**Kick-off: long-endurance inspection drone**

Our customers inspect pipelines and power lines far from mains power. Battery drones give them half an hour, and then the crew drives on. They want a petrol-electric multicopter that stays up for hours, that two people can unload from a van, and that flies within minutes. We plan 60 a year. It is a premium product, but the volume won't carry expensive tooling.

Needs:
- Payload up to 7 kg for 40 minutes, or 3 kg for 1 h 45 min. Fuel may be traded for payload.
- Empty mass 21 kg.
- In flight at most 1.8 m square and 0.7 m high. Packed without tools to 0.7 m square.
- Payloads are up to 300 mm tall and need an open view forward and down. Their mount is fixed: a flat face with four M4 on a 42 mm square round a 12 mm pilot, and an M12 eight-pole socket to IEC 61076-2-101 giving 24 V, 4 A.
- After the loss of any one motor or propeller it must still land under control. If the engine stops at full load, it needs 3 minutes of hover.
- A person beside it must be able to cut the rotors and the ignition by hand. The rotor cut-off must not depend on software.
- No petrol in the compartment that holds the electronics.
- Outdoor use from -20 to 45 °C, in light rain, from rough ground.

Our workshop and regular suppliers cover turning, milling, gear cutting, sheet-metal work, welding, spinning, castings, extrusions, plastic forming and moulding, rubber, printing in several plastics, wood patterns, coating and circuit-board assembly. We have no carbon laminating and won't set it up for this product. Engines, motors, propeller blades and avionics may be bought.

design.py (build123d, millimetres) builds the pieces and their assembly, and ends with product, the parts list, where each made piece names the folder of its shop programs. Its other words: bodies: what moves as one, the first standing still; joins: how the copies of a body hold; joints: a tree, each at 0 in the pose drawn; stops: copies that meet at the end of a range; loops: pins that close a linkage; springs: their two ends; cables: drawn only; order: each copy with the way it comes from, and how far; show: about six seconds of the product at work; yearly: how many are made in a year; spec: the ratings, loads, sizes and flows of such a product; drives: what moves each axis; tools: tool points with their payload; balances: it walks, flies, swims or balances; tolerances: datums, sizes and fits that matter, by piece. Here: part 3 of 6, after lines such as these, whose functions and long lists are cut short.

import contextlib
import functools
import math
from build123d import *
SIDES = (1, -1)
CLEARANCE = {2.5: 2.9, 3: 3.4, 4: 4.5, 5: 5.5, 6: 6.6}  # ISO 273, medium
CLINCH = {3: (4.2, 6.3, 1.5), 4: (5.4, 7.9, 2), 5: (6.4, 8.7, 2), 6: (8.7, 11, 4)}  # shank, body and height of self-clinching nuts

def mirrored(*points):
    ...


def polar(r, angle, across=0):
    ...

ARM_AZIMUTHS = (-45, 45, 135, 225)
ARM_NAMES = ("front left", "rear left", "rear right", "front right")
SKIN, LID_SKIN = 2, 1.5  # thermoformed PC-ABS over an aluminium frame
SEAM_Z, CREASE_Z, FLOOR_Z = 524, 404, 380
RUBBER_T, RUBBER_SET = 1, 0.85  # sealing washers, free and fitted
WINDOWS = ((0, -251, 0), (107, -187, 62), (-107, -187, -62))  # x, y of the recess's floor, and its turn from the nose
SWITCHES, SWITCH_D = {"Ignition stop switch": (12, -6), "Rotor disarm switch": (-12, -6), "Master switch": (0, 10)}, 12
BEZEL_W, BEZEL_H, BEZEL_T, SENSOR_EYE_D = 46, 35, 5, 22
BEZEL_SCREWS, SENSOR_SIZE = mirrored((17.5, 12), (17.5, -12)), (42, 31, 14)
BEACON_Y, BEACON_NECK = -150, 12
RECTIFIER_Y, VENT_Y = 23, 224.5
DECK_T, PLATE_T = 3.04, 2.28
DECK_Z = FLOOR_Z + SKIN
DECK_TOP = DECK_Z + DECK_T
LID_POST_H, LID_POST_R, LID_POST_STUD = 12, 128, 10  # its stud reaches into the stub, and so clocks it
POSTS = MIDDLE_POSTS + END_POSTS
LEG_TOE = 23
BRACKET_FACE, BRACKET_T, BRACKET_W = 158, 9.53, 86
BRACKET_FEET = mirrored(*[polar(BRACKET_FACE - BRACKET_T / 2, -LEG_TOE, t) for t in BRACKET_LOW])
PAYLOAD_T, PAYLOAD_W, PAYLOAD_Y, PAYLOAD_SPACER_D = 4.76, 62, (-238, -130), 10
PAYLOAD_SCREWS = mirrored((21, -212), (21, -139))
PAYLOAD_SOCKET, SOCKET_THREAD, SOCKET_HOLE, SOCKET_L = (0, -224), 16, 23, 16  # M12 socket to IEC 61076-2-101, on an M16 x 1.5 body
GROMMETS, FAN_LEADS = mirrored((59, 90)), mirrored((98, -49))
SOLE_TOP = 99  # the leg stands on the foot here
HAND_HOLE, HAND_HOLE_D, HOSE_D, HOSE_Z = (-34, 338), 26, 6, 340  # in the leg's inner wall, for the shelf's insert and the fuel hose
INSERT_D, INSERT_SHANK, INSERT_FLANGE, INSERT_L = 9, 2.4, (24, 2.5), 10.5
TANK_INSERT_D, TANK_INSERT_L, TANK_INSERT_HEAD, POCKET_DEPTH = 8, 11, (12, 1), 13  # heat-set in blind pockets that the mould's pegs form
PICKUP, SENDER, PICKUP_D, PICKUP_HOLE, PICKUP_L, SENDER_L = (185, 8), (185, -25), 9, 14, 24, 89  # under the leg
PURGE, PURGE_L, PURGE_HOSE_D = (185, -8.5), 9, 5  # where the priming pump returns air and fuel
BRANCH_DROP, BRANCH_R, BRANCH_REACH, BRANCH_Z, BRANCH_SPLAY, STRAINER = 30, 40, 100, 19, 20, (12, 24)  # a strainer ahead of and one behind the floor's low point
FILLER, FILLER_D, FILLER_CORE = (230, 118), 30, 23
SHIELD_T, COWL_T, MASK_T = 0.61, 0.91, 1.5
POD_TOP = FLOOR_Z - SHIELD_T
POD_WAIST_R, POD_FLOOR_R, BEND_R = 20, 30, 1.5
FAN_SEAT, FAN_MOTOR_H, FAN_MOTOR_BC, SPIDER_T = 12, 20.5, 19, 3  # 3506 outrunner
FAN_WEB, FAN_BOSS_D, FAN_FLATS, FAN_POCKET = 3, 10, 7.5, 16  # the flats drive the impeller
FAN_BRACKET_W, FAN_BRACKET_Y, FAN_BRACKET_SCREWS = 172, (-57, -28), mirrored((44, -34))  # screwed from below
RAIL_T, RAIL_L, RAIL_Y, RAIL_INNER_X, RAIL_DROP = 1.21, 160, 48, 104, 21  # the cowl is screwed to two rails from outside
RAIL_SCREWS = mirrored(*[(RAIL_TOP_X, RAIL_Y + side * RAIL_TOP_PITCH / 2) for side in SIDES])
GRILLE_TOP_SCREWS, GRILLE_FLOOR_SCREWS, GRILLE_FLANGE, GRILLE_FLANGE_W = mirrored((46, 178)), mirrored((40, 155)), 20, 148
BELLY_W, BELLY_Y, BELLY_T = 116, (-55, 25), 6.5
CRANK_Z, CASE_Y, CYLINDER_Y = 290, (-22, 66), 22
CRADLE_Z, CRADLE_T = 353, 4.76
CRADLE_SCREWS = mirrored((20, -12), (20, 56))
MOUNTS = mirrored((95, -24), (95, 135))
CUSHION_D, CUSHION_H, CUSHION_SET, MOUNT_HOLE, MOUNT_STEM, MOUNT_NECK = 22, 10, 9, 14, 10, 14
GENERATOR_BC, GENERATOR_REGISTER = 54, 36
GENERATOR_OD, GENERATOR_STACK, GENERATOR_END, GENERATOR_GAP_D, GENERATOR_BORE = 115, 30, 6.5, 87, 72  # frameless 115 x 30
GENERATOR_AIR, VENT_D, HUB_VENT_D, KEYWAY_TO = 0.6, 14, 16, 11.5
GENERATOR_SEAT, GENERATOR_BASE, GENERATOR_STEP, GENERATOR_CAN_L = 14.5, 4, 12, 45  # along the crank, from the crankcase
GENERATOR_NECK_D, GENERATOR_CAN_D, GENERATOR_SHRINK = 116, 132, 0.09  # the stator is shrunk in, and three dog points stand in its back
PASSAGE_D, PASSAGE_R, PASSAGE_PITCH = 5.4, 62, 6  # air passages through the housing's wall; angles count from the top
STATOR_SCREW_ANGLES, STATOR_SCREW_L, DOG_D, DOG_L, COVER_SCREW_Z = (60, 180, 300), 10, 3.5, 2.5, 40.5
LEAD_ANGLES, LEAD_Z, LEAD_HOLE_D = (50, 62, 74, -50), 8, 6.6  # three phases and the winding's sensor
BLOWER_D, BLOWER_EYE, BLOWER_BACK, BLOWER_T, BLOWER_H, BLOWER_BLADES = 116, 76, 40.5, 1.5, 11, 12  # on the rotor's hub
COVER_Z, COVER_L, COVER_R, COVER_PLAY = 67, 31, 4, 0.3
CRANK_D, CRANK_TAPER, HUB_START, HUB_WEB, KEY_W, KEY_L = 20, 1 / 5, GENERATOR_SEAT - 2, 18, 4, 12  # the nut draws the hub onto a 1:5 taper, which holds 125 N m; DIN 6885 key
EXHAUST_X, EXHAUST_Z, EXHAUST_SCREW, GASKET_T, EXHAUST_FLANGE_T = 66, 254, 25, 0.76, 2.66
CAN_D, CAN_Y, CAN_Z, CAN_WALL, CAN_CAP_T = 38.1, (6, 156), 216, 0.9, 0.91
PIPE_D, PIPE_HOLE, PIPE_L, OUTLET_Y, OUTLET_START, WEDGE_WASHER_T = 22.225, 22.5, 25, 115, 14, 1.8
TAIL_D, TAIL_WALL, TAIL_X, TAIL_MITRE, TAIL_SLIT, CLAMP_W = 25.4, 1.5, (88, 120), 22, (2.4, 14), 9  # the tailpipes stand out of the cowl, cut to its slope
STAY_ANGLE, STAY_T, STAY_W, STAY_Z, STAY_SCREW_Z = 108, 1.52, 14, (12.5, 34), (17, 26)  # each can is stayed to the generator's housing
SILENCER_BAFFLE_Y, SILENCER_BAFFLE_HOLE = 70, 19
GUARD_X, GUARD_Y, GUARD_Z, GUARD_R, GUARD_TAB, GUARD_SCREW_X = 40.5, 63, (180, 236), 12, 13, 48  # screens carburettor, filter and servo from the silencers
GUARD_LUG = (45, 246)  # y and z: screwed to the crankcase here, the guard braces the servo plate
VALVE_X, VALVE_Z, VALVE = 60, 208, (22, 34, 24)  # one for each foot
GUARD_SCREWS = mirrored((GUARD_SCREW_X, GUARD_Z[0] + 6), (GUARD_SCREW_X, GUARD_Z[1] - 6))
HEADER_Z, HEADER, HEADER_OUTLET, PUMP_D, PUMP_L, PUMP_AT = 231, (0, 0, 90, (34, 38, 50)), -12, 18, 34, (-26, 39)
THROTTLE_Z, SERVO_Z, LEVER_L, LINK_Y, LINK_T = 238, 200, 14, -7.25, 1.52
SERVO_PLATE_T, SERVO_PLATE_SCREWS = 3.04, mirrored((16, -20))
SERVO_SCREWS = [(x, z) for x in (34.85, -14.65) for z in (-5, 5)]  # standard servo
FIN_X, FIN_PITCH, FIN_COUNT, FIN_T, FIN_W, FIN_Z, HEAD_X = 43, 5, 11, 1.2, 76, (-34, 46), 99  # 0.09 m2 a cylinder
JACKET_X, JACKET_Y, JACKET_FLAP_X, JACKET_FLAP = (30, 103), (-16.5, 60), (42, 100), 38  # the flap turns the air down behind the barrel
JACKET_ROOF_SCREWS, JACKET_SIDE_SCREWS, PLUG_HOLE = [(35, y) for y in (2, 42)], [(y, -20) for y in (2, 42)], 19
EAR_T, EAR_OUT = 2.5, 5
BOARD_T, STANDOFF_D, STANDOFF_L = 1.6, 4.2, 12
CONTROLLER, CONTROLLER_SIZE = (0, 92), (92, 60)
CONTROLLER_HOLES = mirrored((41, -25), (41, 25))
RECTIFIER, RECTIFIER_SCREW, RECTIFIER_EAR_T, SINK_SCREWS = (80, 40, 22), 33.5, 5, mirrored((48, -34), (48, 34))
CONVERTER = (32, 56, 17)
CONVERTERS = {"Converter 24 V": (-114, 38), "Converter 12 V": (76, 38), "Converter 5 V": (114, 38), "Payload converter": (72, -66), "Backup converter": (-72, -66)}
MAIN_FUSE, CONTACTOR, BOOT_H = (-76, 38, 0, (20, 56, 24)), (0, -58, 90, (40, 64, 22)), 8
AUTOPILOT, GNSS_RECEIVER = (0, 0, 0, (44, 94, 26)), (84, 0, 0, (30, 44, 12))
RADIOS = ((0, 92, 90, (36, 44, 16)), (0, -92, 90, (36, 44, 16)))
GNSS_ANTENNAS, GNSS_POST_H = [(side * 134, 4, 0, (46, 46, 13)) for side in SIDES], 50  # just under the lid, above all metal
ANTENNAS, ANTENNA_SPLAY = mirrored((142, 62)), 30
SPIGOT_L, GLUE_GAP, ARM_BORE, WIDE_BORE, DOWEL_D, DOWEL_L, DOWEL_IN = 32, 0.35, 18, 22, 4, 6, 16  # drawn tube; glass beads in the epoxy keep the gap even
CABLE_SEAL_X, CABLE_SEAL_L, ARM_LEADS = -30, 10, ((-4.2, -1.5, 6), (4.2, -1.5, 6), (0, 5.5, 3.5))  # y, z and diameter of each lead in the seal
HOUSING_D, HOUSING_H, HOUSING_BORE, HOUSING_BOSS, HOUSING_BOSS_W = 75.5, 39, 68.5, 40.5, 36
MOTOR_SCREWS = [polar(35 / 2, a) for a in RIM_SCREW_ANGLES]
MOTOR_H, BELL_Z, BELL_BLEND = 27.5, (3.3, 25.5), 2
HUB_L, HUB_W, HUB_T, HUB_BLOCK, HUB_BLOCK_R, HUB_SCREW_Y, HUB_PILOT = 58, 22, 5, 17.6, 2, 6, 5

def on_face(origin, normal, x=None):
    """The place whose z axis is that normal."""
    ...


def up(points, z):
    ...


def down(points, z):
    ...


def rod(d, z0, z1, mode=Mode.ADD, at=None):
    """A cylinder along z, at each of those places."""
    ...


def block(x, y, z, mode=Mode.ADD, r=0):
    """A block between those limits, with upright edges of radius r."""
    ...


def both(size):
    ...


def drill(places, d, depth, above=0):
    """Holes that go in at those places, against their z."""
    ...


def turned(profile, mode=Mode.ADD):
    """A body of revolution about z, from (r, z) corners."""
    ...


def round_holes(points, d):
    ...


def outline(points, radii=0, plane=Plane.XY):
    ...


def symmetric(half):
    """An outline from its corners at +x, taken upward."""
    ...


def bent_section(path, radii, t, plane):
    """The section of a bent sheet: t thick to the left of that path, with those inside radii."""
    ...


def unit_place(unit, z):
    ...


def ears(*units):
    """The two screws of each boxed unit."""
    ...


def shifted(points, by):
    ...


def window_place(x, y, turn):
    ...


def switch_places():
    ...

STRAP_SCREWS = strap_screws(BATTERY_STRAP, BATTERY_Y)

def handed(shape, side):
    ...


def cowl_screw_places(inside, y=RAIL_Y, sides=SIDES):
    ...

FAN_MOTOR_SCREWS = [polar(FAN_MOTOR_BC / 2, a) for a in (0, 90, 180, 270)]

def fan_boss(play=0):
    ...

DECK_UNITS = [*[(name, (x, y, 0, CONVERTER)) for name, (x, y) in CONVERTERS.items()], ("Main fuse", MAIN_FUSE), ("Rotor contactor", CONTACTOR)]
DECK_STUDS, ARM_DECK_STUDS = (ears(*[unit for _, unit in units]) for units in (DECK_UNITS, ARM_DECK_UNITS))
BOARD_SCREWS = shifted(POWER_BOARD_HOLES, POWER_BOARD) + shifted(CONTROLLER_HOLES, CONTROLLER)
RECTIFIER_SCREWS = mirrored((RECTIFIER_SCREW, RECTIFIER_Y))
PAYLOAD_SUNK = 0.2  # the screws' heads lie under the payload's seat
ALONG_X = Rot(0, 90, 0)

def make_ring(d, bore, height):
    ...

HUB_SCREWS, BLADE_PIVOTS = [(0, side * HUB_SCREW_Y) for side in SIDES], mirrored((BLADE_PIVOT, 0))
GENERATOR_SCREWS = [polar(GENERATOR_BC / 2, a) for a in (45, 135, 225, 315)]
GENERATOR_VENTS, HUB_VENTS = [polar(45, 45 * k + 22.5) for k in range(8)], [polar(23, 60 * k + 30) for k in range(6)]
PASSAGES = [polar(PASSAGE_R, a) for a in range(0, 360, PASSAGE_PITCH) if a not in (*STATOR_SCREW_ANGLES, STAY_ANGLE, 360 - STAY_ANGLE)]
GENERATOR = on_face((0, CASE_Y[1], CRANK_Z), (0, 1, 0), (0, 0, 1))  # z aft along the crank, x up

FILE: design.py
MOUNT_GRIP = 2 * CUSHION_SET + CRADLE_T  # preloads the cushions
MOUNT_Z = CRADLE_Z - CUSHION_SET


def mount_sleeve_profile():
    """The bolt clamps it against the deck; a torn cushion leaves the cradle on the washer."""
    top = DECK_Z - MOUNT_Z
    return [(3.3, 0), (MOUNT_STEM / 2 - 0.5, 0), (MOUNT_STEM / 2, 0.5), (MOUNT_STEM / 2, MOUNT_GRIP), (CUSHION_D / 2, MOUNT_GRIP), (CUSHION_D / 2, MOUNT_GRIP + 2),
            (MOUNT_NECK / 2, MOUNT_GRIP + 2), (MOUNT_NECK / 2, top), (3.3, top)]


def make_mount_sleeve():
    with BuildPart() as sleeve:
        turned(mount_sleeve_profile())
    return sleeve.part


def generator_housing_profile():
    r, neck, seat = GENERATOR_CAN_D / 2, GENERATOR_NECK_D / 2, (GENERATOR_OD - GENERATOR_SHRINK) / 2
    return [(GENERATOR_REGISTER / 2, 0), (neck - 0.5, 0), (neck, 0.5), (neck, GENERATOR_STEP), (r, GENERATOR_STEP), (r, GENERATOR_CAN_L), (seat + 0.5, GENERATOR_CAN_L), (seat, GENERATOR_CAN_L - 0.5),
            (seat, GENERATOR_SEAT), (seat - 2, GENERATOR_SEAT), (seat - 2, GENERATOR_BASE), (GENERATOR_REGISTER / 2, GENERATOR_BASE)]


def round_generator(angles, z, r=GENERATOR_CAN_D / 2):
    """Places on its rim, looking out."""
    return [on_face((*polar(r, a), z), (*polar(1, a), 0)) for a in angles]


def stator_screw_places(r=GENERATOR_CAN_D / 2):
    return round_generator(STATOR_SCREW_ANGLES, GENERATOR_SEAT + GENERATOR_STACK / 2, r)


def stay_screw_places(sides=SIDES, out=0):
    return [place for z in STAY_SCREW_Z for place in round_generator([side * STAY_ANGLE for side in sides], z, GENERATOR_CAN_D / 2 + out)]


def generator_threads():
    """Places and thread; all go through the wall."""
    return [(stator_screw_places(), 5), (stay_screw_places(), 4), (round_generator(STATOR_SCREW_ANGLES, COVER_SCREW_Z), 3)]


def generator_lead_places():
    return round_generator(LEAD_ANGLES, LEAD_Z, GENERATOR_NECK_D / 2)


def make_generator_housing():
    with BuildPart() as housing:
        turned(generator_housing_profile())
        drill(up(GENERATOR_SCREWS, GENERATOR_BASE), CLEARANCE[6], GENERATOR_BASE)
        drill(up(GENERATOR_VENTS, GENERATOR_BASE), VENT_D, GENERATOR_BASE)
        drill(up(PASSAGES, GENERATOR_CAN_L), PASSAGE_D, GENERATOR_CAN_L - GENERATOR_STEP)
        drill(generator_lead_places(), LEAD_HOLE_D, 3.5)
        for places, size in generator_threads():
            drill(places, size, (GENERATOR_CAN_D - GENERATOR_OD) / 2 + 0.5)
    return housing.part


COVER_BORE = GENERATOR_CAN_D + COVER_PLAY


def cover_screw_places():
    return round_generator([-a for a in STATOR_SCREW_ANGLES], COVER_Z - COVER_SCREW_Z, COVER_BORE / 2 + COWL_T)


def make_generator_cover():
    """Turns the blower's air forward into the housing's passages. Its floor lies under z = 0."""
    with BuildPart() as cover:
        revolve(bent_section([(COVER_BORE / 2, COVER_L), (COVER_BORE / 2, 0), (BLOWER_EYE / 2, 0)], [COVER_R], COWL_T, Plane.XZ), Axis.Z)
        drill(cover_screw_places(), CLEARANCE[3], 2)
    return cover.part


def rotor_hub_profile():
    """The magnet ring goes on from the front, up to the shoulder."""
    r, ring, floor = GENERATOR_BORE / 2 - 0.02, GENERATOR_SEAT + GENERATOR_STACK - HUB_START, BLOWER_BACK + BLOWER_T
    return [(CRANK_D / 2, 0), (r - 0.5, 0), (r, 0.5), (r, ring), (r + 1.5, ring), (r + 1.5, BLOWER_BACK), (BLOWER_D / 2, BLOWER_BACK), (BLOWER_D / 2, floor),
            (r - 0.5, floor), (r - 0.5, ring + 2), (r - 4, ring - 1.5), (r - 4, HUB_WEB), ((CRANK_D - CRANK_TAPER * HUB_WEB) / 2, HUB_WEB)]


def make_rotor_hub():
    """It carries the generator's blower, which also draws air through the housing's base, over the front winding and through the web."""
    with BuildPart() as hub:
        turned(rotor_hub_profile())
        with BuildSketch(Plane.XY.offset(BLOWER_BACK + BLOWER_T)):
            with PolarLocations(BLOWER_D / 2, BLOWER_BLADES):
                Rectangle(BLOWER_D / 2, 2)
            Circle(BLOWER_D / 2, mode=Mode.INTERSECT)
            Circle(BLOWER_EYE / 2, mode=Mode.SUBTRACT)
        extrude(amount=BLOWER_H)
        block((0, KEYWAY_TO), both(KEY_W), (0, HUB_WEB), Mode.SUBTRACT)
        drill(up(HUB_VENTS, HUB_WEB), HUB_VENT_D, HUB_WEB)
    return hub.part


PORT_D = 20


def make_exhaust_plate(t, bore):
    with BuildPart() as plate:
        with BuildSketch():
            add(outline(symmetric(((10, -16), (34, -5), (34, 5), (10, 16))), 4))
            Circle(bore / 2, mode=Mode.SUBTRACT)
            round_holes(mirrored((EXHAUST_SCREW, 0)), CLEARANCE[5])
        extrude(amount=t)
    return plate.part


CAN_L = CAN_Y[1] - CAN_Y[0]


def can_holes(side):
    """The inlet on top and the outlet to the side."""
    return [on_face((CAN_D / 2, 0, CYLINDER_Y - CAN_Y[0]), (1, 0, 0)), on_face((0, side * CAN_D / 2, OUTLET_Y - CAN_Y[0]), (0, side, 0))]


def make_silencer_can(side):
    with BuildPart() as can:
        add(make_ring(CAN_D, CAN_D - 2 * CAN_WALL, CAN_L))
        drill(can_holes(side), PIPE_HOLE, 9, 1)
    return can.part


def make_silencer_cap():
    with BuildPart() as cap:
        rod(CAN_D - 0.6, 0, CAN_CAP_T)
    return cap.part


def make_silencer_baffle():
    """Parts the can into two chambers; it is plug-welded through the wall."""
    return make_ring(CAN_D - 2 * CAN_WALL - 0.1, SILENCER_BAFFLE_HOLE, CAN_CAP_T)


STAY = ([(GENERATOR_CAN_D / 2 + 14, STAY_Z[1]), (GENERATOR_CAN_D / 2, STAY_Z[1]), (GENERATOR_CAN_D / 2, STAY_Z[0])], [STAY_T], STAY_T)


def make_silencer_stay(side):
    """About the crank, with x through its screws. The web is stiff across the can, whose first mode it lifts to 340 Hz when hot, and gives as the can grows."""
    (u, v), root, half = polar(CAN_Z - CRANK_Z, -STAY_ANGLE, EXHAUST_X), GENERATOR_CAN_D / 2 + 5, STAY_W / 2
    with BuildPart() as stay:
        extrude(bent_section(*STAY, Plane.XZ), half, both=True)
        with BuildSketch(Plane.XY.offset(STAY_Z[1])):
            add(outline([(x, side * y) for x, y in ((root, -half), (root + 9, -half), (u + 13, v - 18), (u + 13, v), (root, v))][::side]))
            round_holes([(u, side * v)], CAN_D + 0.1)
        extrude(amount=-STAY_T)
        drill(round_generator([0], STAY_SCREW_Z[0]) + round_generator([0], STAY_SCREW_Z[1]), CLEARANCE[4], 0, STAY_T)
    return stay.part


TAIL_L = TAIL_X[1] - TAIL_X[0]


def tail_slit():
    width, length = TAIL_SLIT
    return outline([(-width / 2, -2), (width / 2, -2), (width / 2, length), (-width / 2, length)], (0, 0, width / 2 - 0.005, width / 2 - 0.005), Plane.XZ)


def make_tailpipe():
    """Goes on through the cowl's port; a clamp draws its slit end onto the silencer's outlet."""
    with BuildPart() as pipe:
        add(make_ring(TAIL_D, TAIL_D - 2 * TAIL_WALL, TAIL_L + TAIL_D))
        split(bisect_by=Plane(Pos(0, 0, TAIL_L) * Rot(0, -TAIL_MITRE, 0)), keep=Keep.BOTTOM)
        extrude(tail_slit(), TAIL_D, dir=(0, 1, 0), mode=Mode.SUBTRACT)
    return pipe.part


_guard_half = [(GUARD_X - COWL_T, GUARD_Y), (GUARD_X - COWL_T, CASE_Y[0]), (GUARD_X + GUARD_TAB, CASE_Y[0])]
GUARD = ([(-x, y) for x, y in _guard_half[::-1]] + _guard_half, [BEND_R, GUARD_R, GUARD_R, BEND_R], COWL_T)


def guard_screw_places(y):
    return [on_face((x, y, z), (0, -1, 0)) for x, z in GUARD_SCREWS]


def guard_lug_places(x):
    return [on_face((side * x, *GUARD_LUG), (side, 0, 0)) for side in SIDES]


def make_heat_guard():
    with BuildPart() as guard:
        extrude(bent_section(*GUARD, Plane.XY.offset(GUARD_Z[0])), GUARD_Z[1] - GUARD_Z[0], dir=(0, 0, 1))
        y, z = GUARD_LUG
        for x in (-GUARD_X, GUARD_X - COWL_T):
            extrude(outline([(y - 16, GUARD_Z[1]), (y + 5.5, GUARD_Z[1]), (y + 5.5, z + 5.5), (y - 6, z + 5.5)], (0, 0, 3, 3), Plane.YZ.offset(x)), COWL_T, dir=(1, 0, 0))
        drill(guard_lug_places(GUARD_X), CLEARANCE[4], COWL_T)
        drill(guard_screw_places(CASE_Y[0]), CLINCH[3][0], 2, 1)
    return guard.part


def jacket_screw_places(side, out=0):
    """About the crank's axis."""
    return up([(side * x, y) for x, y in JACKET_ROOF_SCREWS], FIN_Z[1] + out) + [on_face((side * (JACKET_X[1] + out), y, z), (side, 0, 0)) for y, z in JACKET_SIDE_SCREWS]


def make_cylinder_jacket(side):
    """Lies on the fins' tips and keeps the air between them. Drawn about the crank's axis."""
    (x0, x1), (y0, y1), (low, top), back = JACKET_X, JACKET_Y, FIN_Z, JACKET_Y[1] + BEND_R + 1
    with BuildPart() as jacket:
        extrude(bent_section([(x0, top), (x1, top), (x1, low)], [BEND_R], COWL_T, Plane.XZ.offset(-y0)), y1 - y0, dir=(0, 1, 0))
        extrude(bent_section([(y1 - 1, top), (back, top), (back, top - JACKET_FLAP)], [BEND_R], COWL_T, Plane.YZ.offset(JACKET_FLAP_X[0])), JACKET_FLAP_X[1] - JACKET_FLAP_X[0], dir=(1, 0, 0))
        drill(jacket_screw_places(1, COWL_T), CLEARANCE[4], COWL_T)
        drill([on_face((x1, CYLINDER_Y, 0), (-1, 0, 0))], PLUG_HOLE, COWL_T)
    return handed(jacket.part, side)


VALVE_SCREWS = ears(*[(side * VALVE_X, VALVE_Z - CRANK_Z, 0, VALVE) for side in SIDES])
SERVO_TAPPED = {3: shifted(SERVO_SCREWS, (0, SERVO_Z - CRANK_Z)) + shifted(ears(HEADER), (0, HEADER_Z - CRANK_Z)) + VALVE_SCREWS}


def make_servo_plate():
    """Drawn flat, about the crank's axis. With the heat guard behind it, it makes a box that is screwed to the crankcase at both ends; its first mode, 400 Hz, lies above the engine's second order."""
    (low, high), half = (z - CRANK_Z for z in GUARD_Z), VALVE_X + VALVE[0] / 2
    with BuildPart() as plate:
        with BuildSketch():
            add(outline(symmetric(((half, low), (half, high), (24, high + 15), (24, -13))), (4, 4, 10, 4, 4, 10, 4, 4)))
            with Locations((10.1, SERVO_Z - CRANK_Z)):
                Rectangle(40.9, 20.5, mode=Mode.SUBTRACT)
            with Locations(*mirrored((VALVE_X, VALVE_Z - CRANK_Z)), (-28, SERVO_Z - CRANK_Z)):
                SlotOverall(26, 12, rotation=90, mode=Mode.SUBTRACT)
            round_holes([(HEADER_OUTLET, HEADER_Z - CRANK_Z)], 2 * HOSE_D)
            round_holes(shifted(GUARD_SCREWS, (0, -CRANK_Z)), CLEARANCE[3])
            round_holes(SERVO_PLATE_SCREWS, CLEARANCE[4])
            round_holes(SERVO_TAPPED[3], 3)
        extrude(amount=SERVO_PLATE_T)
    return plate.part


def make_throttle_link():
    length = THROTTLE_Z - SERVO_Z
    with BuildPart() as link:
        with BuildSketch():
            SlotCenterToCenter(length, 9, rotation=90)
            round_holes([(0, side * length / 2) for side in SIDES], 4.2)
        extrude(amount=LINK_T)
    return link.part


# ================================================================ bought parts
def make_screw(standard, d, length):
    with BuildPart() as screw:
        if standard == "ISO10642":
            top = 0
            turned([(0, -length), (d / 2, -length), (d / 2, -0.62 * d), (1.12 * d, 0), (0, 0)])
        elif standard == "ISO4762":
            top, r = d, {2.5: 2.25, 3: 2.75, 4: 3.5, 5: 4.25, 6: 5}[d]
            turned([(0, -length), (d / 2, -length), (d / 2, 0), (r, 0), (r, 0.9 * d), (0.9 * r, d), (0, d)])
        elif standard == "TAPPING":
            top = 0.83 * d
            turned([(0, -length), (0.2, -length), (d / 2, 0.8 * d - length), (d / 2, 0), (0.95 * d, 0), (0.95 * d, 0.58 * top), (0.64 * d, top), (0, top)])
        else:
            top, r = 0.55 * d, {3: 2.85, 4: 3.8, 5: 4.75, 6: 5.25}[d]
            turned([(0, -length), (d / 2, -length), (d / 2, 0), (r, 0), (r, 0.15 * top), (0.9 * r, 0.4 * top), (0.4 * r, top), (0, top)])
        socket(top, 0.36 * d, 0.35 * d)
    return screw.part


def make_set_screw(d, length, dog=0):
    """Its top face is z = 0."""
    tip = [(DOG_D / 2, -length), (DOG_D / 2, dog - length), (d / 2, dog - length)] if dog else [(0.38 * d, -length), (d / 2, 0.12 * d - length)]
    with BuildPart() as screw:
        turned([(0, -length), *tip, (d / 2, 0), (0, 0)])
        socket(0, 0.29 * d, 0.47 * d)
    return screw.part


def socket(top, r, depth):
    with BuildSketch(Plane.XY.offset(top)) as key:
        RegularPolygon(r, 6)
    extrude(key.sketch, -depth, mode=Mode.SUBTRACT)


def hexagon(flats, z0, z1):
    with BuildSketch(Plane.XY.offset(z0)) as section:
        RegularPolygon(flats / 2, 6, major_radius=False)
    extrude(section.sketch, z1 - z0)


def make_shoulder_screw(d, shoulder, thread, thread_l, head_d, head_h):
    with BuildPart() as screw:
        turned([(0, -shoulder - thread_l), (thread / 2, -shoulder - thread_l), (thread / 2, -shoulder), (d / 2, -shoulder), (d / 2, 0), (head_d / 2, 0), (head_d / 2, head_h), (0, head_h)])
        socket(head_h, 0.29 * d, 0.7 * head_h)
    return screw.part


def make_nut(d, flats, height, collar=0):
    with BuildPart() as nut:
        hexagon(flats, 0, height)
        if collar:
            rod(0.9 * flats, height, height + collar)
        rod(d, 0, height + collar, Mode.SUBTRACT)
    return nut.part


def make_flanged(bore, d, length, flange_d, flange_t):
    """A flange on z = 0 and a shank below it: clinch nuts, bushes, cushions."""
    with BuildPart() as part:
        turned([(bore / 2, -length), (d / 2, -length), (d / 2, 0), (flange_d / 2, 0), (flange_d / 2, flange_t), (bore / 2, flange_t)])
    return part.part


def make_rod(d, length):
    with BuildPart() as pin:
        rod(d, 0, length)
        chamfer(pin.edges().filter_by(GeomType.CIRCLE), d / 10)
    return pin.part


def make_heat_set_insert(thread, d, length):
    with BuildPart() as insert:
        rod(d, -length, 0)
        rod(thread, -length, 0, Mode.SUBTRACT)
    return insert.part


def make_tank_insert():
    """Its head lies flush, so that the tongue is screwed down on metal."""
    r, (head, seat) = TANK_INSERT_D / 2 + 0.04, TANK_INSERT_HEAD
    with BuildPart() as insert:
        turned([(2.5, 0), (head / 2, 0), (head / 2, -seat), (r, -seat), (r, 1 - TANK_INSERT_L), (r - 0.4, -TANK_INSERT_L), (2.5, -TANK_INSERT_L)])
    return insert.part


def make_shelf_insert():
    """Goes in from behind the wall, on whose back (z = 0) its flange bears; its screw draws the knurled shank into the hole."""
    (flange, t), r = INSERT_FLANGE, INSERT_D / 2 + 0.04
    with BuildPart() as insert:
        turned([(0, -INSERT_L), (4, -INSERT_L), (4, -t), (flange / 2, -t), (flange / 2, 0), (r, 0), (r, INSERT_SHANK - 0.5), (r - 0.5, INSERT_SHANK), (2.5, INSERT_SHANK), (2.5, 1.5 - INSERT_L), (0, 1.5 - INSERT_L)])
    return insert.part


def make_antenna_post():
    with BuildPart() as post:
        hexagon(5.5, 0, GNSS_POST_H)
        drill([Pos(0, 0, GNSS_POST_H), Rot(180, 0, 0)], 3, 9)
    return post.part


def make_pipe_clamp():
    """Its worm lies along y."""
    with BuildPart() as clamp:
        rod(TAIL_D + 1.4, 0, CLAMP_W)
        rod(8, -8, 12, at=[Pos(TAIL_D / 2 + 4.2, 0, CLAMP_W / 2) * Rot(-90, 0, 0)])
        rod(TAIL_D, 0, CLAMP_W, Mode.SUBTRACT)
    return clamp.part


def make_lid_post():
    with BuildPart() as post:
        hexagon(7, 0, LID_POST_H)
        rod(4, -LID_POST_STUD, 0)
        drill([Pos(0, 0, LID_POST_H)], 4, 8)
    return post.part


def make_grommet(hole, bore, panel, flange):
    """The middle of the panel is z = 0."""
    with BuildPart() as grommet:
        for side in SIDES:
            rod(flange, side * panel / 2, side * (panel / 2 + 2))
        fillet(grommet.edges().filter_by(GeomType.CIRCLE), 0.8)
        rod(hole, *both(panel))
        rod(bore, *both(panel + 4), Mode.SUBTRACT)
    return grommet.part


def make_cable_seal():
    """Along -x. The fork's bore squeezes it on the arm's three leads."""
    with BuildPart() as seal:
        with BuildSketch(Plane.YZ):
            Circle(WIDE_BORE / 2 + 0.6)
            for y, z, d in ARM_LEADS:
                round_holes([(y, z)], d)
        extrude(amount=-CABLE_SEAL_L)
        chamfer(seal.faces().sort_by(Axis.X)[0].outer_wire().edges(), 1.2)
    return seal.part


def make_key():
    with BuildPart() as key:
        with BuildSketch():
            SlotOverall(KEY_L, KEY_W)
        extrude(amount=KEY_W)
    return key.part


def on_top(size, x, y):
    return Pos(x, y, size[2])


def on_side(size, way, along, z):
    """On the wall of a boxed unit that looks that way."""
    return on_face((way[0] * size[0] / 2 or along, way[1] * size[1] / 2 or along, z), (*way, 0))


def studs_on(size):
    return {name: on_top(size, 0, side * size[1] / 4) * Pos(0, 0, BOOT_H) for name, side in (("in", 1), ("out", -1))}


# Where the leads plug into the bought units, and their studs for lugs.
_in_and_out = {"in": on_top(CONVERTER, 0, -22), "out": on_top(CONVERTER, 0, 22)}
_pilot, _radio, _receiver = AUTOPILOT[3], RADIOS[0][3], GNSS_RECEIVER[3]
SOCKETS = {name: _in_and_out for name in CONVERTERS} | {
    "Converter 24 V": {"in": on_top(CONVERTER, 8, -22), "beacon": on_top(CONVERTER, -8, -22), "left fan": on_top(CONVERTER, 8, 22), "right fan": on_top(CONVERTER, -8, 22)},
    "Converter 12 V": {"in": _in_and_out["in"], "out": on_top(CONVERTER, 8, 22), "radio": on_top(CONVERTER, -8, 22)},
    "Rotor contactor": {name: on_top(CONTACTOR[3], x, y) for name, x, y in (("bus", -14, 26), ("disarm", 14, 26), ("radio", -14, -26), ("armed", 14, -26))},
    "Rectifier": {"start": on_top(RECTIFIER, 0, -10)},
    "Autopilot": {name: on_top(_pilot, x, y) for name, x, y in (("supply", 15, 26), ("CAN", 4, 26), ("backup", 14, -26), ("sensors", -11, -40), ("beacon", 0, -40))}
    | {name: on_side(_pilot, (1 if abs(a) < 90 else -1, 0), math.copysign(34, math.sin(math.radians(a))), 21.5) for name, a in zip(ARM_NAMES, ARM_AZIMUTHS)}
    | {"GNSS": on_side(_pilot, (1, 0), 0, 7), "Main radio": on_side(_pilot, (0, 1), -13, 10), "Backup radio": on_side(_pilot, (0, -1), 13, 10)},
    "GNSS receiver": {"data": on_side(_receiver, (-1, 0), 0, 7), "left antenna": on_top(_receiver, 6, -10), "right antenna": on_top(_receiver, -6, 4)},
    "Main radio": {"data": on_side(_radio, (-1, 0), 13, 10), "antenna": on_top(_radio, -6, -17), "payload": on_top(_radio, -6, 17)},
    "Backup radio": {"data": on_side(_radio, (1, 0), -13, 10), "antenna": on_top(_radio, 6, 17), "cut-off": on_top(_radio, -6, 17), "supply": on_top(_radio, 6, -17)},
    "Fuel valve": {"coil": on_top(VALVE, 0, -11)}}
STUDS = {"Main fuse": studs_on(MAIN_FUSE[3]), "Rotor contactor": studs_on(CONTACTOR[3]),
         "Rectifier": {name: on_top(RECTIFIER, x, y) * Pos(0, 0, BOOT_H) for name, x, y in ((0, 18, 10), (1, 0, 10), (2, -18, 10), ("+", -16, -10), ("-", 16, -10))}}


def terminals(name):
    """A unit's keyed sockets, and its studs under their rubber boots."""
    for place in SOCKETS.get(name, {}).values():
        with BuildSketch(Plane(place)) as shroud:
            Rectangle(9.6, 8)
            Rectangle(7.6, 6, mode=Mode.SUBTRACT)
            with Locations((0, 4)):
                Rectangle(2, 4, mode=Mode.SUBTRACT)
        extrude(shroud.sketch, 3)
    if name in STUDS:
        rod(14, -BOOT_H, 0, at=list(STUDS[name].values()))


def make_unit(size, fins=0, name=None):
    """A boxed unit with two ears. Motor controllers and ignition have flying leads."""
    w, l, h = size
    with BuildPart() as unit:
        block(both(w), both(l), (0, h), r=2.5)
        block(both(min(w - 8, 14)), both(l + 2 * EAR_OUT + 8), (0, EAR_T), r=3)
        drill(up(ears((0, 0, 0, size)), EAR_T), CLEARANCE[3], EAR_T)
        if fins:
            with Locations((0, 0, h)):
                with GridLocations((w - 6) / fins, 0, fins, 1):
                    Box(2.4, l - 24, 6, mode=Mode.SUBTRACT)
        terminals(name)
    return unit.part


def make_round_unit(size):
    """A domed antenna with two ears."""
    w, l, h = size
    with BuildPart() as unit:
        rod(w, 0, h)
        fillet(unit.edges().sort_by(Axis.Z)[-1], w / 5)
        block(both(12), both(l + 2 * EAR_OUT + 8), (0, EAR_T), r=3)
        drill(up(ears((0, 0, 0, size)), EAR_T), CLEARANCE[3], EAR_T)
    return unit.part


def make_pack(size, r):
    with BuildPart() as pack:
        block(both(size[0]), both(size[1]), (0, size[2]))
        fillet(pack.edges(), r)
    return pack.part


def make_rectifier():
    w, l, h = RECTIFIER
    with BuildPart() as bridge:
        block(both(w), both(l), (0, RECTIFIER_EAR_T), r=3)
        block(both(54), both(l), (RECTIFIER_EAR_T, h), r=2)
        terminals("Rectifier")
        drill(up(mirrored((RECTIFIER_SCREW, 0)), RECTIFIER_EAR_T), CLEARANCE[5], RECTIFIER_EAR_T)
    return bridge.part


def make_range_sensor():
    """Its face is z = 0."""
    with BuildPart() as sensor:
        block(both(SENSOR_SIZE[0]), both(SENSOR_SIZE[1]), (-SENSOR_SIZE[2], 0), r=3)
        rod(SENSOR_EYE_D, 0, 2.5)
        drill(up(BEZEL_SCREWS, 0), 2.5, 7)
    return sensor.part


def make_switch():
    with BuildPart() as switch:
        turned([(0, -20), (5, -20), (5, -9), (SWITCH_D / 2, -9), (SWITCH_D / 2, 0), (8, 0), (8, 2), (4.5, 2), (4.5, 4), (0, 4)])
    return switch.part


def make_socket():
    """Screwed into the payload plate from behind, up to its hexagon. The plug's M12 x 1 coupling screw enters its mouth at z = 0."""
    with BuildPart() as part:
        rod(SOCKET_THREAD, 0, PAYLOAD_T)
        hexagon(19, PAYLOAD_T, PAYLOAD_T + 4)
        rod(14, PAYLOAD_T + 4, SOCKET_L)
        rod(12, 0, 8, Mode.SUBTRACT)
        rod(8.2, 0.5, 8)
        block((3, 5), both(1.6), (0, 8), Mode.SUBTRACT)
    return part.part


def make_lid_beacon():
    with BuildPart() as beacon:
        with BuildSketch(Plane.XZ):
            with BuildLine():
                Polyline((0, 13), (0, -9), (BEACON_NECK / 2, -9), (BEACON_NECK / 2, 0), (17, 0), (17, 3))
                RadiusArc((17, 3), (0, 13), -20)
            make_face()
        revolve(axis=Axis.Z)
    return beacon.part


def make_belly_sensor():
    with BuildPart() as sensor:
        turned([(0, 0.5 - BELLY_T), (BEACON_NECK / 2, 0.5 - BELLY_T), (BEACON_NECK / 2, 0), (21.5, 0), (21.5, 5), (19, 8), (0, 8)])
    return sensor.part


def make_belly_dome():
    with BuildPart() as dome:
        rod(10, 0, 5)
        fillet(dome.edges().sort_by(Axis.Z)[-1], 4)
    return dome.part


def make_antenna():
    """A whip on a knuckle, under an SMA bulkhead whose shoulder is z = 0."""
    with BuildPart() as antenna:
        rod(6.35, -12, 0)
        rod(10, 0, 12)
        with Locations((0, 0, 12)):
            Sphere(5.5)
        rod(8, 0, 82, at=[Pos(0, 0, 12) * Rot(0, 42, 0)])
    return antenna.part


def make_filler_cap():
    with BuildPart() as cap:
        turned([(0, -12), (FILLER_D / 2 - 1, -12), (FILLER_D / 2 - 1, -10), (FILLER_CORE / 2, -10), (FILLER_CORE / 2, 0.2), (19, 0.2), (19, 2), (17, 3), (0, 3)])
        block((-15, 18), both(12), (3, 8), r=3)  # the lever that spreads its seal
        block((-16, -9), (-24, 24), (3, 12), r=2)
    return cap.part


def make_pickup():
    with BuildPart() as pickup:
        turned([(0, -PICKUP_L), (1.75, -PICKUP_L), (1.75, 10 - PICKUP_L), (2.5, 10 - PICKUP_L), (2.5, 0), (6, 0), (6, 3), (2.2, 3), (2.2, 12), (0, 12)])
    return pickup.part


def make_purge_fitting():
    with BuildPart() as fitting:
        turned([(0, -PURGE_L), (2.5, -PURGE_L), (2.5, 0), (6, 0), (6, 3), (1.8, 3), (1.8, 12), (0, 12)])
    return fitting.part


def make_pickup_branch():
    """Hangs on the left foot's pickup, whose head is the origin. Two hoses are laid fore and aft on the foot's bowed floor, near its low point; a strainer
    that lies dry shuts itself, for its wet mesh holds 1.2 kPa of air back and the other draws with 0.3."""
    top, low = 10 - PICKUP_L, BRANCH_Z - SOLE_TOP
    with BuildPart() as branch:
        rod(8, top, -BRANCH_DROP)
        with Locations((0, 0, -BRANCH_DROP)):
            Sphere(6)
        for end in SIDES:
            plane = Plane((0, 0, 0), x_dir=(*polar(1, end * (90 - BRANCH_SPLAY)), 0), z_dir=(*polar(1, end * (90 - BRANCH_SPLAY) - 90), 0))
            with BuildLine(plane) as run:
                FilletPolyline((0, -BRANCH_DROP), (-low - BRANCH_DROP, low), (BRANCH_REACH, low), radius=BRANCH_R)
            with BuildSketch(Plane(run.line @ 0, z_dir=run.line % 0)):
                Circle(2.75)
            sweep(path=run.line)
            rod(STRAINER[0], 0, STRAINER[1], at=[on_face(run.line @ 1, plane.x_dir)])
        drill([Pos(0, 0, top)], 3.44, 11)
    return branch.part


def make_level_sender():
    with BuildPart() as sender:
        turned([(0, -SENDER_L), (2.5, -SENDER_L), (2.5, 0), (6, 0), (6, 12), (0, 12)])
    return sender.part


def make_plug_seal(hole, core, top, length):
    """A rubber sleeve whose wall the hole squeezes by a sixth."""
    r = hole / 2 + (hole - core) / 10
    with BuildPart() as seal:
        turned([(core / 2, top - length), (hole / 2 - 0.6, top - length), (r, top + 2 - length), (r, top), (core / 2, top)])
    return seal.part


def make_motor_stator():
    """Base and bearing tube; the mounting face is z = 0."""
    with BuildPart() as stator:
        turned([(5, 0), (33, 0), (33, 3), (24, 3), (22, 6), (12, 6), (12, 21), (8, 21), (8, 16), (6.5, 16), (6.5, 7), (8, 7), (8, 2), (5, 2)])
        drill(down(MOTOR_SCREWS, 0), 4, 6)
    return stator.part


def make_motor_windings():
    with BuildPart() as windings:
        with BuildSketch(Plane.XY.offset(8)):
            Circle(33.5)
            Circle(12, mode=Mode.SUBTRACT)
            with PolarLocations(29, 24):
                Rectangle(12, 1.5, mode=Mode.SUBTRACT)
        extrude(amount=12)
    return windings.part


def make_motor_bell():
    """Shaft, closed end, yoke and magnet ring."""
    r, (low, high) = HOUSING_D / 2, BELL_Z
    with BuildPart() as bell:
        turned([(0, 1), (3.99, 1), (3.99, 22), (33.9, 22), (33.9, 7), (36.2, 7), (36.2, low), (r - 0.6, low), (r, low + 0.6), (r, high), (13, high), (12, MOTOR_H),
                (HUB_PILOT / 2 - 0.01, MOTOR_H), (HUB_PILOT / 2 - 0.01, MOTOR_H + 4), (0, MOTOR_H + 4)])
        drill(up(HUB_SCREWS, MOTOR_H), 4, MOTOR_H - 22)
        fillet(bell.edges().filter_by(GeomType.CIRCLE).group_by(SortBy.RADIUS)[-1].sort_by(Axis.Z)[-1], BELL_BLEND)
    return bell.part


def make_fan_motor():
    with BuildPart() as motor:
        turned([(0, 0), (17, 0), (17, 4.5), (5, 4.5), (5, 8), (17.5, 8), (17.5, 15), (2.7, 15), (2.7, 3), (0, 3)])
        drill(down(FAN_MOTOR_SCREWS, 0), 3, 4)
    return motor.part

FAN_SHAFT_END = FAN_MOTOR_H + 10.6


def make_fan_bell():
    with BuildPart() as bell:
        turned([(0, 4), (2.6, 4), (2.6, 16), (17.9, 16), (17.9, 5.5), (20.7, 5.5), (20.7, 18), (8, FAN_MOTOR_H), (2.5, FAN_MOTOR_H), (2.5, FAN_SHAFT_END), (0, FAN_SHAFT_END)])
        extrude(Pos(0, 0, FAN_MOTOR_H) * fan_boss(), FAN_WEB - 0.1)
    return bell.part


def engine_holes():
    """Places, thread and depth of the engine's tapped holes; its origin is on the crank's axis."""
    rear = [on_face((y, CASE_Y[1], x), (0, 1, 0)) for x, y in GENERATOR_SCREWS]
    exhaust = down(mirrored(*[(EXHAUST_X + side * EXHAUST_SCREW, CYLINDER_Y) for side in SIDES]), EXHAUST_Z - CRANK_Z)
    front, lug = [on_face((x, CASE_Y[0], z), (0, -1, 0)) for x, z in SERVO_PLATE_SCREWS], [Pos(0, 0, -CRANK_Z) * place for place in guard_lug_places(GUARD_X - COWL_T)]
    return [(up(CRADLE_SCREWS, CRADLE_Z - CRANK_Z) + rear, 6, 14), (exhaust, 5, 11), (front + lug + jacket_screw_places(1) + jacket_screw_places(-1), 4, 10)]


ALONG_Y, PLUG_D, PLUG_L = Rot(-90, 0, 0), 10, 18
PLUG_BOOT_D, PLUG_BOOT_BORE = 14.5, 9.6  # the silicone boot in the cap's steel screen grips the plug's insulator
CYLINDERS = [on_face((0, CYLINDER_Y, 0), (side, 0, 0)) for side in SIDES]


def make_engine():
    """Crankcase and two finned cylinders of a 91 cc boxer: bore 44, stroke 30."""
    front, rear = CASE_Y
    with BuildPart() as engine:
        rod(72, front, rear, at=[ALONG_Y])
        rod(GENERATOR_REGISTER - 0.03, rear, rear + 3, at=[ALONG_Y])
        rod(54, 0, HEAD_X, at=CYLINDERS)
        rod(PLUG_D, HEAD_X, HEAD_X + PLUG_L, at=CYLINDERS)
        for place in CYLINDERS:
            fins = [(FIN_X + FIN_PITCH * k, FIN_T, FIN_W, FIN_Z) for k in range(FIN_COUNT)]
            for x, t, width, (low, high) in [(30, 10, 60, both(60)), *fins, (HEAD_X - 5, 5, 60, both(60))]:
                extrude(outline(symmetric(((width / 2, low), (width / 2, high))), 10, Plane(place * Pos(0, 0, x))), t, dir=place.z_axis.direction)
        lug = Pos(0, GUARD_LUG[0], GUARD_LUG[1] - CRANK_Z)
        rod(9, *both(2 * (GUARD_X - COWL_T)), at=[lug * ALONG_X])
        block(both(44), (GUARD_LUG[0] - 2, GUARD_LUG[0] + 2), (lug.position.Z, -26))
        for side in SIDES:
            rod(8.5, -18, 0, at=jacket_screw_places(side))
            block((side * (EXHAUST_X - 32), side * (EXHAUST_X + 32)), (CYLINDER_Y - 14, CYLINDER_Y + 14), (EXHAUST_Z - CRANK_Z, -20), r=6)
        for _, y in CRADLE_SCREWS[::2]:
            block(both(56), (y - 8, y + 8), (15, CRADLE_Z - CRANK_Z), r=4)
        rod(58, CYLINDER_Y - 25, CYLINDER_Y + 25, Mode.SUBTRACT, [ALONG_Y])
        rod(44, 0, 90, Mode.SUBTRACT, CYLINDERS)
        rod(20.1, front + 4, rear + 3, Mode.SUBTRACT, [ALONG_Y])
        drill(down(mirrored((EXHAUST_X, CYLINDER_Y)), EXHAUST_Z - CRANK_Z), PORT_D, 22)
        drill(down([(0, CYLINDER_Y)], -37), 16, 12)
        for places, size, depth in engine_holes():
            drill(places, size, depth)
    return engine.part


CRANK_END = HUB_START + HUB_WEB + 15.5


def make_crankshaft():
    """Along z from the crankcase's rear face."""
    middle, seat = CYLINDER_Y - CASE_Y[1], HUB_START + HUB_WEB - 1
    with BuildPart() as crank:
        rod(20, CASE_Y[0] + 5 - CASE_Y[1], middle - 22)
        for z in (-22, -3, 16):
            rod(54, middle + z, middle + z + 6)
        for side in SIDES:
            rod(14, middle + side * 3, middle + side * 16, at=[Pos(0, side * 15)])
        turned([(0, middle + 22), (CRANK_D / 2, middle + 22), (CRANK_D / 2, HUB_START), ((CRANK_D - CRANK_TAPER * (seat - HUB_START)) / 2, seat), (6, seat), (6, CRANK_END), (0, CRANK_END)])
        with Locations(KEY_PLACE):
            add(make_key(), mode=Mode.SUBTRACT)
    return crank.part


KEY_PLACE = on_face((KEYWAY_TO - 0.3 - KEY_W, 0, HUB_START + HUB_WEB / 2), (1, 0, 0), (0, 0, 1))


def make_plug_cap():
    with BuildPart() as cap:
        rod(16, 0, 25)
        rod(9, 0, 22, at=[Pos(0, 0, 17) * Rot(-90, 0, 0)])
        rod(PLUG_BOOT_D, 0, PLUG_L, Mode.SUBTRACT)
    return cap.part


def make_carburettor():
    with BuildPart() as carburettor:
        block(both(36), (CYLINDER_Y - 18, CYLINDER_Y + 18), (THROTTLE_Z - 16 - CRANK_Z, -36), r=4)
        rod(26, THROTTLE_Z - 24 - CRANK_Z, THROTTLE_Z - 16 - CRANK_Z, at=[Pos(0, CYLINDER_Y)])
        drill(down([(0, CYLINDER_Y)], THROTTLE_Z - 24 - CRANK_Z), 16, 48)
        rod(6.1, 0, CYLINDER_Y + 14, Mode.SUBTRACT, [Pos(0, 0, THROTTLE_Z - CRANK_Z) * ALONG_Y])
    return carburettor.part


def make_air_filter():
    with BuildPart() as gauze:
        rod(52, -42, 0)
        fillet(gauze.edges().filter_by(GeomType.CIRCLE), 6)
        drill([Pos()], 26, 30)
    return gauze.part


def make_lever(shaft):
    """A throttle lever or servo horn under z = 0, on its shaft."""
    with BuildPart() as lever:
        with BuildSketch():
            with Locations((LEVER_L / 2, 0)):
                SlotCenterToCenter(LEVER_L, 9)
        extrude(amount=-4)
        rod(6, -shaft, 0)
        drill([Pos(LEVER_L, 0)], 3, 4)
    return lever.part


def make_servo():
    """The underside of its ears is z = 0, and its output the z axis."""
    with BuildPart() as servo:
        block((-10.1, 30.3), both(20), (-26.7, 8), r=1)
        block((-18.2, 38.4), both(19), (0, 2.5), r=1.5)
        drill(up(SERVO_SCREWS, 2.5), CLEARANCE[3], 2.5)
        drill([Pos(0, 0, 8)], 6.1, 4)
    return servo.part


def make_generator_stator():
    with BuildPart() as stator:
        add(make_ring(GENERATOR_OD, GENERATOR_GAP_D, GENERATOR_STACK))
        drill([Pos(0, 0, -GENERATOR_SEAT) * place for place in stator_screw_places(GENERATOR_OD / 2)], DOG_D + 0.04, DOG_L)
    return stator.part


def make_generator_windings():
    with BuildPart() as windings:
        rod(GENERATOR_OD - 5.6, 0, GENERATOR_END)
        rod(GENERATOR_GAP_D + 2.6, 0, GENERATOR_END, Mode.SUBTRACT)
        chamfer(windings.edges().filter_by(GeomType.CIRCLE).group_by(Axis.Z)[-1], 2)
        with Locations((0, 0, GENERATOR_END)):
            with PolarLocations(50, 24):
                Box(13, 1.3, 9, mode=Mode.SUBTRACT)
    return windings.part


# ================================================================ where each copy sits, what holds it, and the order of assembly
PLACES, BODIES, JOINS, ORDER = {}, {"airframe": []}, [], []
JOINTS, STOPS, DRIVES, SPRINGS = [], [], [], []
UP, DOWN, FRONT, REAR = (0, 0, 1), (0, 0, -1), (0, -1, 0), (0, 1, 0)
SIDE_NAMES = {1: "left", -1: "right"}
_steps, _body = [ORDER], ["airframe"]


def point(place, *local):
    return [round(c, 3) for c in (place * Pos(*local or (0, 0, 0))).position]


def heading(place, way=UP):
    return [round(c, 6) for c in (place * Pos(*way)).position - place.position]


def copies(piece, *places):
    """Names one more copy of the piece at each place, on the body that is being built."""
    known = PLACES.setdefault(piece, [])
    names = [f"{piece}-{len(known) + k + 1}" for k in range(len(places))]
    known += places
    BODIES.setdefault(_body[-1], []).extend(names)
    return names


def put(names, way, travel, then=None, **more):
    """One step. then: the move, or the list of moves, that takes the piece clear after the first."""
    move = {"path": [[round(c * travel, 3) for c in way], *[[round(c, 3) for c in leg] for leg in (then if isinstance(then, list) else [then])]]} if then else {"from": list(way), "travel": travel}
    _steps[-1].append({"put": names, **move, **more})


def fit(piece, places, way=UP, travel=30, then=None, **joined):
    """Copies that each come in along that way of their own place; glue=copy, press=copy and so on join them."""
    places = places if isinstance(places, list) else [places]
    names, steps = copies(piece, *places), {}
    for name, place in zip(names, places):
        steps.setdefault(tuple(heading(place, way)), []).append(name)
        JOINS.extend([name, other, how] for how, other in joined.items())
    for direction, together in steps.items():
        put(together, direction, travel, then)
    return names if len(names) > 1 else names[0]


def at(frame, places):
    return [frame * place for place in places]


@contextlib.contextmanager
def group(name, way, travel, then=None, **more):
    """What is built aside, and then comes in as one."""
    _steps.append([])
    yield
    steps = _steps.pop()
    _steps[-1].append({"group": name, "steps": steps})
    put(["@" + name], way, travel, then, **more)


@contextlib.contextmanager
def body(name):
    _body.append(name)
    yield
    _body.pop()


def hinge(name, on, place, way=UP, **more):
    """The joint of the body of that name."""
    JOINTS.append({"name": name, "type": "hinge", "on": on, "moves": name, "at": point(place), "axis": heading(place, way), **more})


def drive(joint, by, rated, peak, rpm):
    DRIVES.append({"joint": joint, "by": by, "rated": rated, "peak": peak, "speed": 6 * rpm})


def fit_units(units, studs, z):
    for piece, unit in units:
        fit(piece, unit_place(unit, z), travel=150)
    fit("Unit nut", up(studs, z + EAR_T), travel=150)


def clinch(piece, places, sheet, way=UP, **move):
    """Self-clinching hardware: the sheet flows into its groove. Listed as pressed"""
    fit(piece, places, way, press=sheet, **move)


BOARD_Z = DECK_Z + STANDOFF_L


def fit_board(piece, spot, holes, **move):
    fit(piece, Pos(*spot, BOARD_Z), **move)
    fit("Board screw, nylon patch", up(shifted(holes, spot), BOARD_Z + BOARD_T), travel=180)


def build_hull():
    hull = fit("Hull", Pos())
    with group("lower frame", UP, 190):
        deck = fit("Lower deck", Pos(0, 0, DECK_Z))
        for size, points in ((3, GRILLE_TOP_SCREWS), (4, FAN_BRACKET_SCREWS), (5, PAYLOAD_SCREWS), (6, MOUNTS)):
            clinch(f"Clinch nut M{size}", up(points, DECK_TOP), deck)
        for piece, points in (("Strap stud", STRAP_SCREWS), ("Unit stud", DECK_STUDS), ("Board standoff", BOARD_SCREWS)):
            clinch(piece, up(points, DECK_Z), deck, DOWN)
        fit("Engine grommet", up(GROMMETS, DECK_Z + DECK_T / 2), snap=deck)
        fit("Fan grommet", up(FAN_LEADS, DECK_Z + DECK_T / 2), snap=deck)
        fit("Post", up(POSTS, DECK_TOP))
        for side in SIDES:
            out, aft = polar(1, -LEG_TOE), polar(0, -LEG_TOE, 1)
            face = BRACKET_FACE - BRACKET_T * (side > 0)
            fit("Leg bracket", on_face((side * face * out[0], face * out[1], DECK_TOP), (out[0], side * out[1], 0), (side * aft[0], aft[1], 0)), (0, 1, 0))
        fit("Frame screw, thread lock", down(POSTS + BRACKET_FEET, DECK_Z))
        fit("Heat sink", Pos(0, RECTIFIER_Y, DECK_Z), DOWN)
        fit("Sink screw, thread lock", up(shifted(SINK_SCREWS, (0, RECTIFIER_Y)), DECK_TOP), travel=130)
        fit("Rectifier", Pos(0, RECTIFIER_Y, DECK_Z), travel=130)  # on thermal paste
        fit("Rectifier screw, thread lock", up(RECTIFIER_SCREWS, DECK_Z + RECTIFIER_EAR_T), travel=130)
    fit("Vent filter", Pos(0, VENT_Y, DECK_Z), travel=160, glue=hull)
    windows = [window_place(*w) for w in WINDOWS]
    fit("Sensor gasket", [w * Pos(0, 0, -SKIN - RUBBER_T) for w in windows], DOWN, 10, then=(0, 0, 160))
    fit("Range sensor", [w * Pos(0, 0, -SKIN - RUBBER_SET) for w in windows], DOWN, 10, then=(0, 0, 160))
    fit("Sensor bezel", windows)
    fit("Bezel screw, nylon patch", [w * place for w in windows for place in up(BEZEL_SCREWS, BEZEL_T - 2.6)])
    for piece, place in zip(SWITCHES, switch_places()):
        fit(piece, place, travel=40)
        fit("Switch nut", place * Pos(0, 0, -SKIN) * Rot(180, 0, 0), travel=22, then=(0, 0, 160))
    fit("Heat shield", Pos(0, 0, POD_TOP), DOWN)
    for side in SIDES:
        with group(f"{SIDE_NAMES[side]} rail", DOWN, 30):
            rail = fit("Cowl rail", Pos(0, RAIL_Y) * Rot(0, 0, 90 - 90 * side))
            clinch("Clinch nut M3", down(RAIL_SCREWS[side < 0::2], POD_TOP - RAIL_T) + [place * Rot(180, 0, 0) for place in cowl_screw_places(COWL_T + RAIL_T, sides=[side])], rail)
    fit("Pod screw, nylon patch", up(RAIL_SCREWS, DECK_TOP), travel=150)
    fit("Payload spacer", up(PAYLOAD_SCREWS, FLOOR_Z), DOWN)
    with group("payload plate", DOWN, 40):
        fit("Payload plate", Pos(0, 0, FLOOR_Z - PAYLOAD_T))
        fit("Payload socket", Pos(*PAYLOAD_SOCKET, FLOOR_Z - PAYLOAD_T))
    fit("Payload screw, nylon patch", down(PAYLOAD_SCREWS, FLOOR_Z - PAYLOAD_T + PAYLOAD_SUNK))
    fit("Link antenna", [place * Rot(0, 0, side * ANTENNA_SPLAY - 90) for side, place in zip(SIDES, down(ANTENNAS, FLOOR_Z))])
    fit("Antenna nut", up(ANTENNAS, DECK_TOP), travel=150)
    fit_units(DECK_UNITS, DECK_STUDS, DECK_TOP)
    fit_board("Hybrid controller", CONTROLLER, CONTROLLER_HOLES, travel=150)


OUTLETS = {}  # each silencer's outlet, and the clamp that waits on it for the tailpipe


def build_silencer(side):
    port, can_place = Pos(side * EXHAUST_X, CYLINDER_Y, EXHAUST_Z - GASKET_T), on_face((side * EXHAUST_X, CAN_Y[0], CAN_Z), REAR, UP)
    fit("Exhaust gasket", port, DOWN, 80)
    with group(f"{SIDE_NAMES[side]} silencer", DOWN, 80):
        can = fit(f"{SIDE_NAMES[side].capitalize()} silencer can", can_place)
        fit("Silencer baffle", can_place * Pos(0, 0, SILENCER_BAFFLE_Y - CAN_Y[0]), travel=110, weld=can)
        fit("Silencer cap", [can_place * Rot(180, 0, 0), can_place * Pos(0, 0, CAN_L)], weld=can)
        outlet = fit("Silencer pipe", on_face((side * (EXHAUST_X + OUTLET_START), OUTLET_Y, CAN_Z), (side, 0, 0)), weld=can)
        inlet = fit("Silencer pipe", port * Pos(0, 0, -0.5 - PIPE_L), weld=can)
        fit("Exhaust flange", port * Pos(0, 0, -EXHAUST_FLANGE_T), weld=inlet)
        fit(f"{SIDE_NAMES[side].capitalize()} silencer stay", GENERATOR * Rot(0, 0, side * STAY_ANGLE), (0, -side, 0), weld=can)
    screws = at(port, down(mirrored((EXHAUST_SCREW, 0)), -EXHAUST_FLANGE_T))
    fit("Exhaust lock washer", screws, travel=90)
    fit("Exhaust screw", [place * Pos(0, 0, WEDGE_WASHER_T) for place in screws], travel=90)
    fit("Engine screw, thread lock", at(GENERATOR, stay_screw_places([side], STAY_T)), travel=60)
    OUTLETS[side] = outlet, fit("Pipe clamp", on_face((side * (TAIL_X[0] + 1 + CLAMP_W / 2) + CLAMP_W / 2, OUTLET_Y, CAN_Z), (-1, 0, 0), UP), (0, 0, -side))


THROTTLE = on_face((0, LINK_Y + 1, THROTTLE_Z), FRONT, (1, 0, 0))
HORN = on_face((0, LINK_Y - 1, SERVO_Z), REAR, (1, 0, 0))
SERVO = on_face((0, CASE_Y[0], SERVO_Z), REAR, (1, 0, 0))
THROTTLE_RANGE = 40  # each way from half open
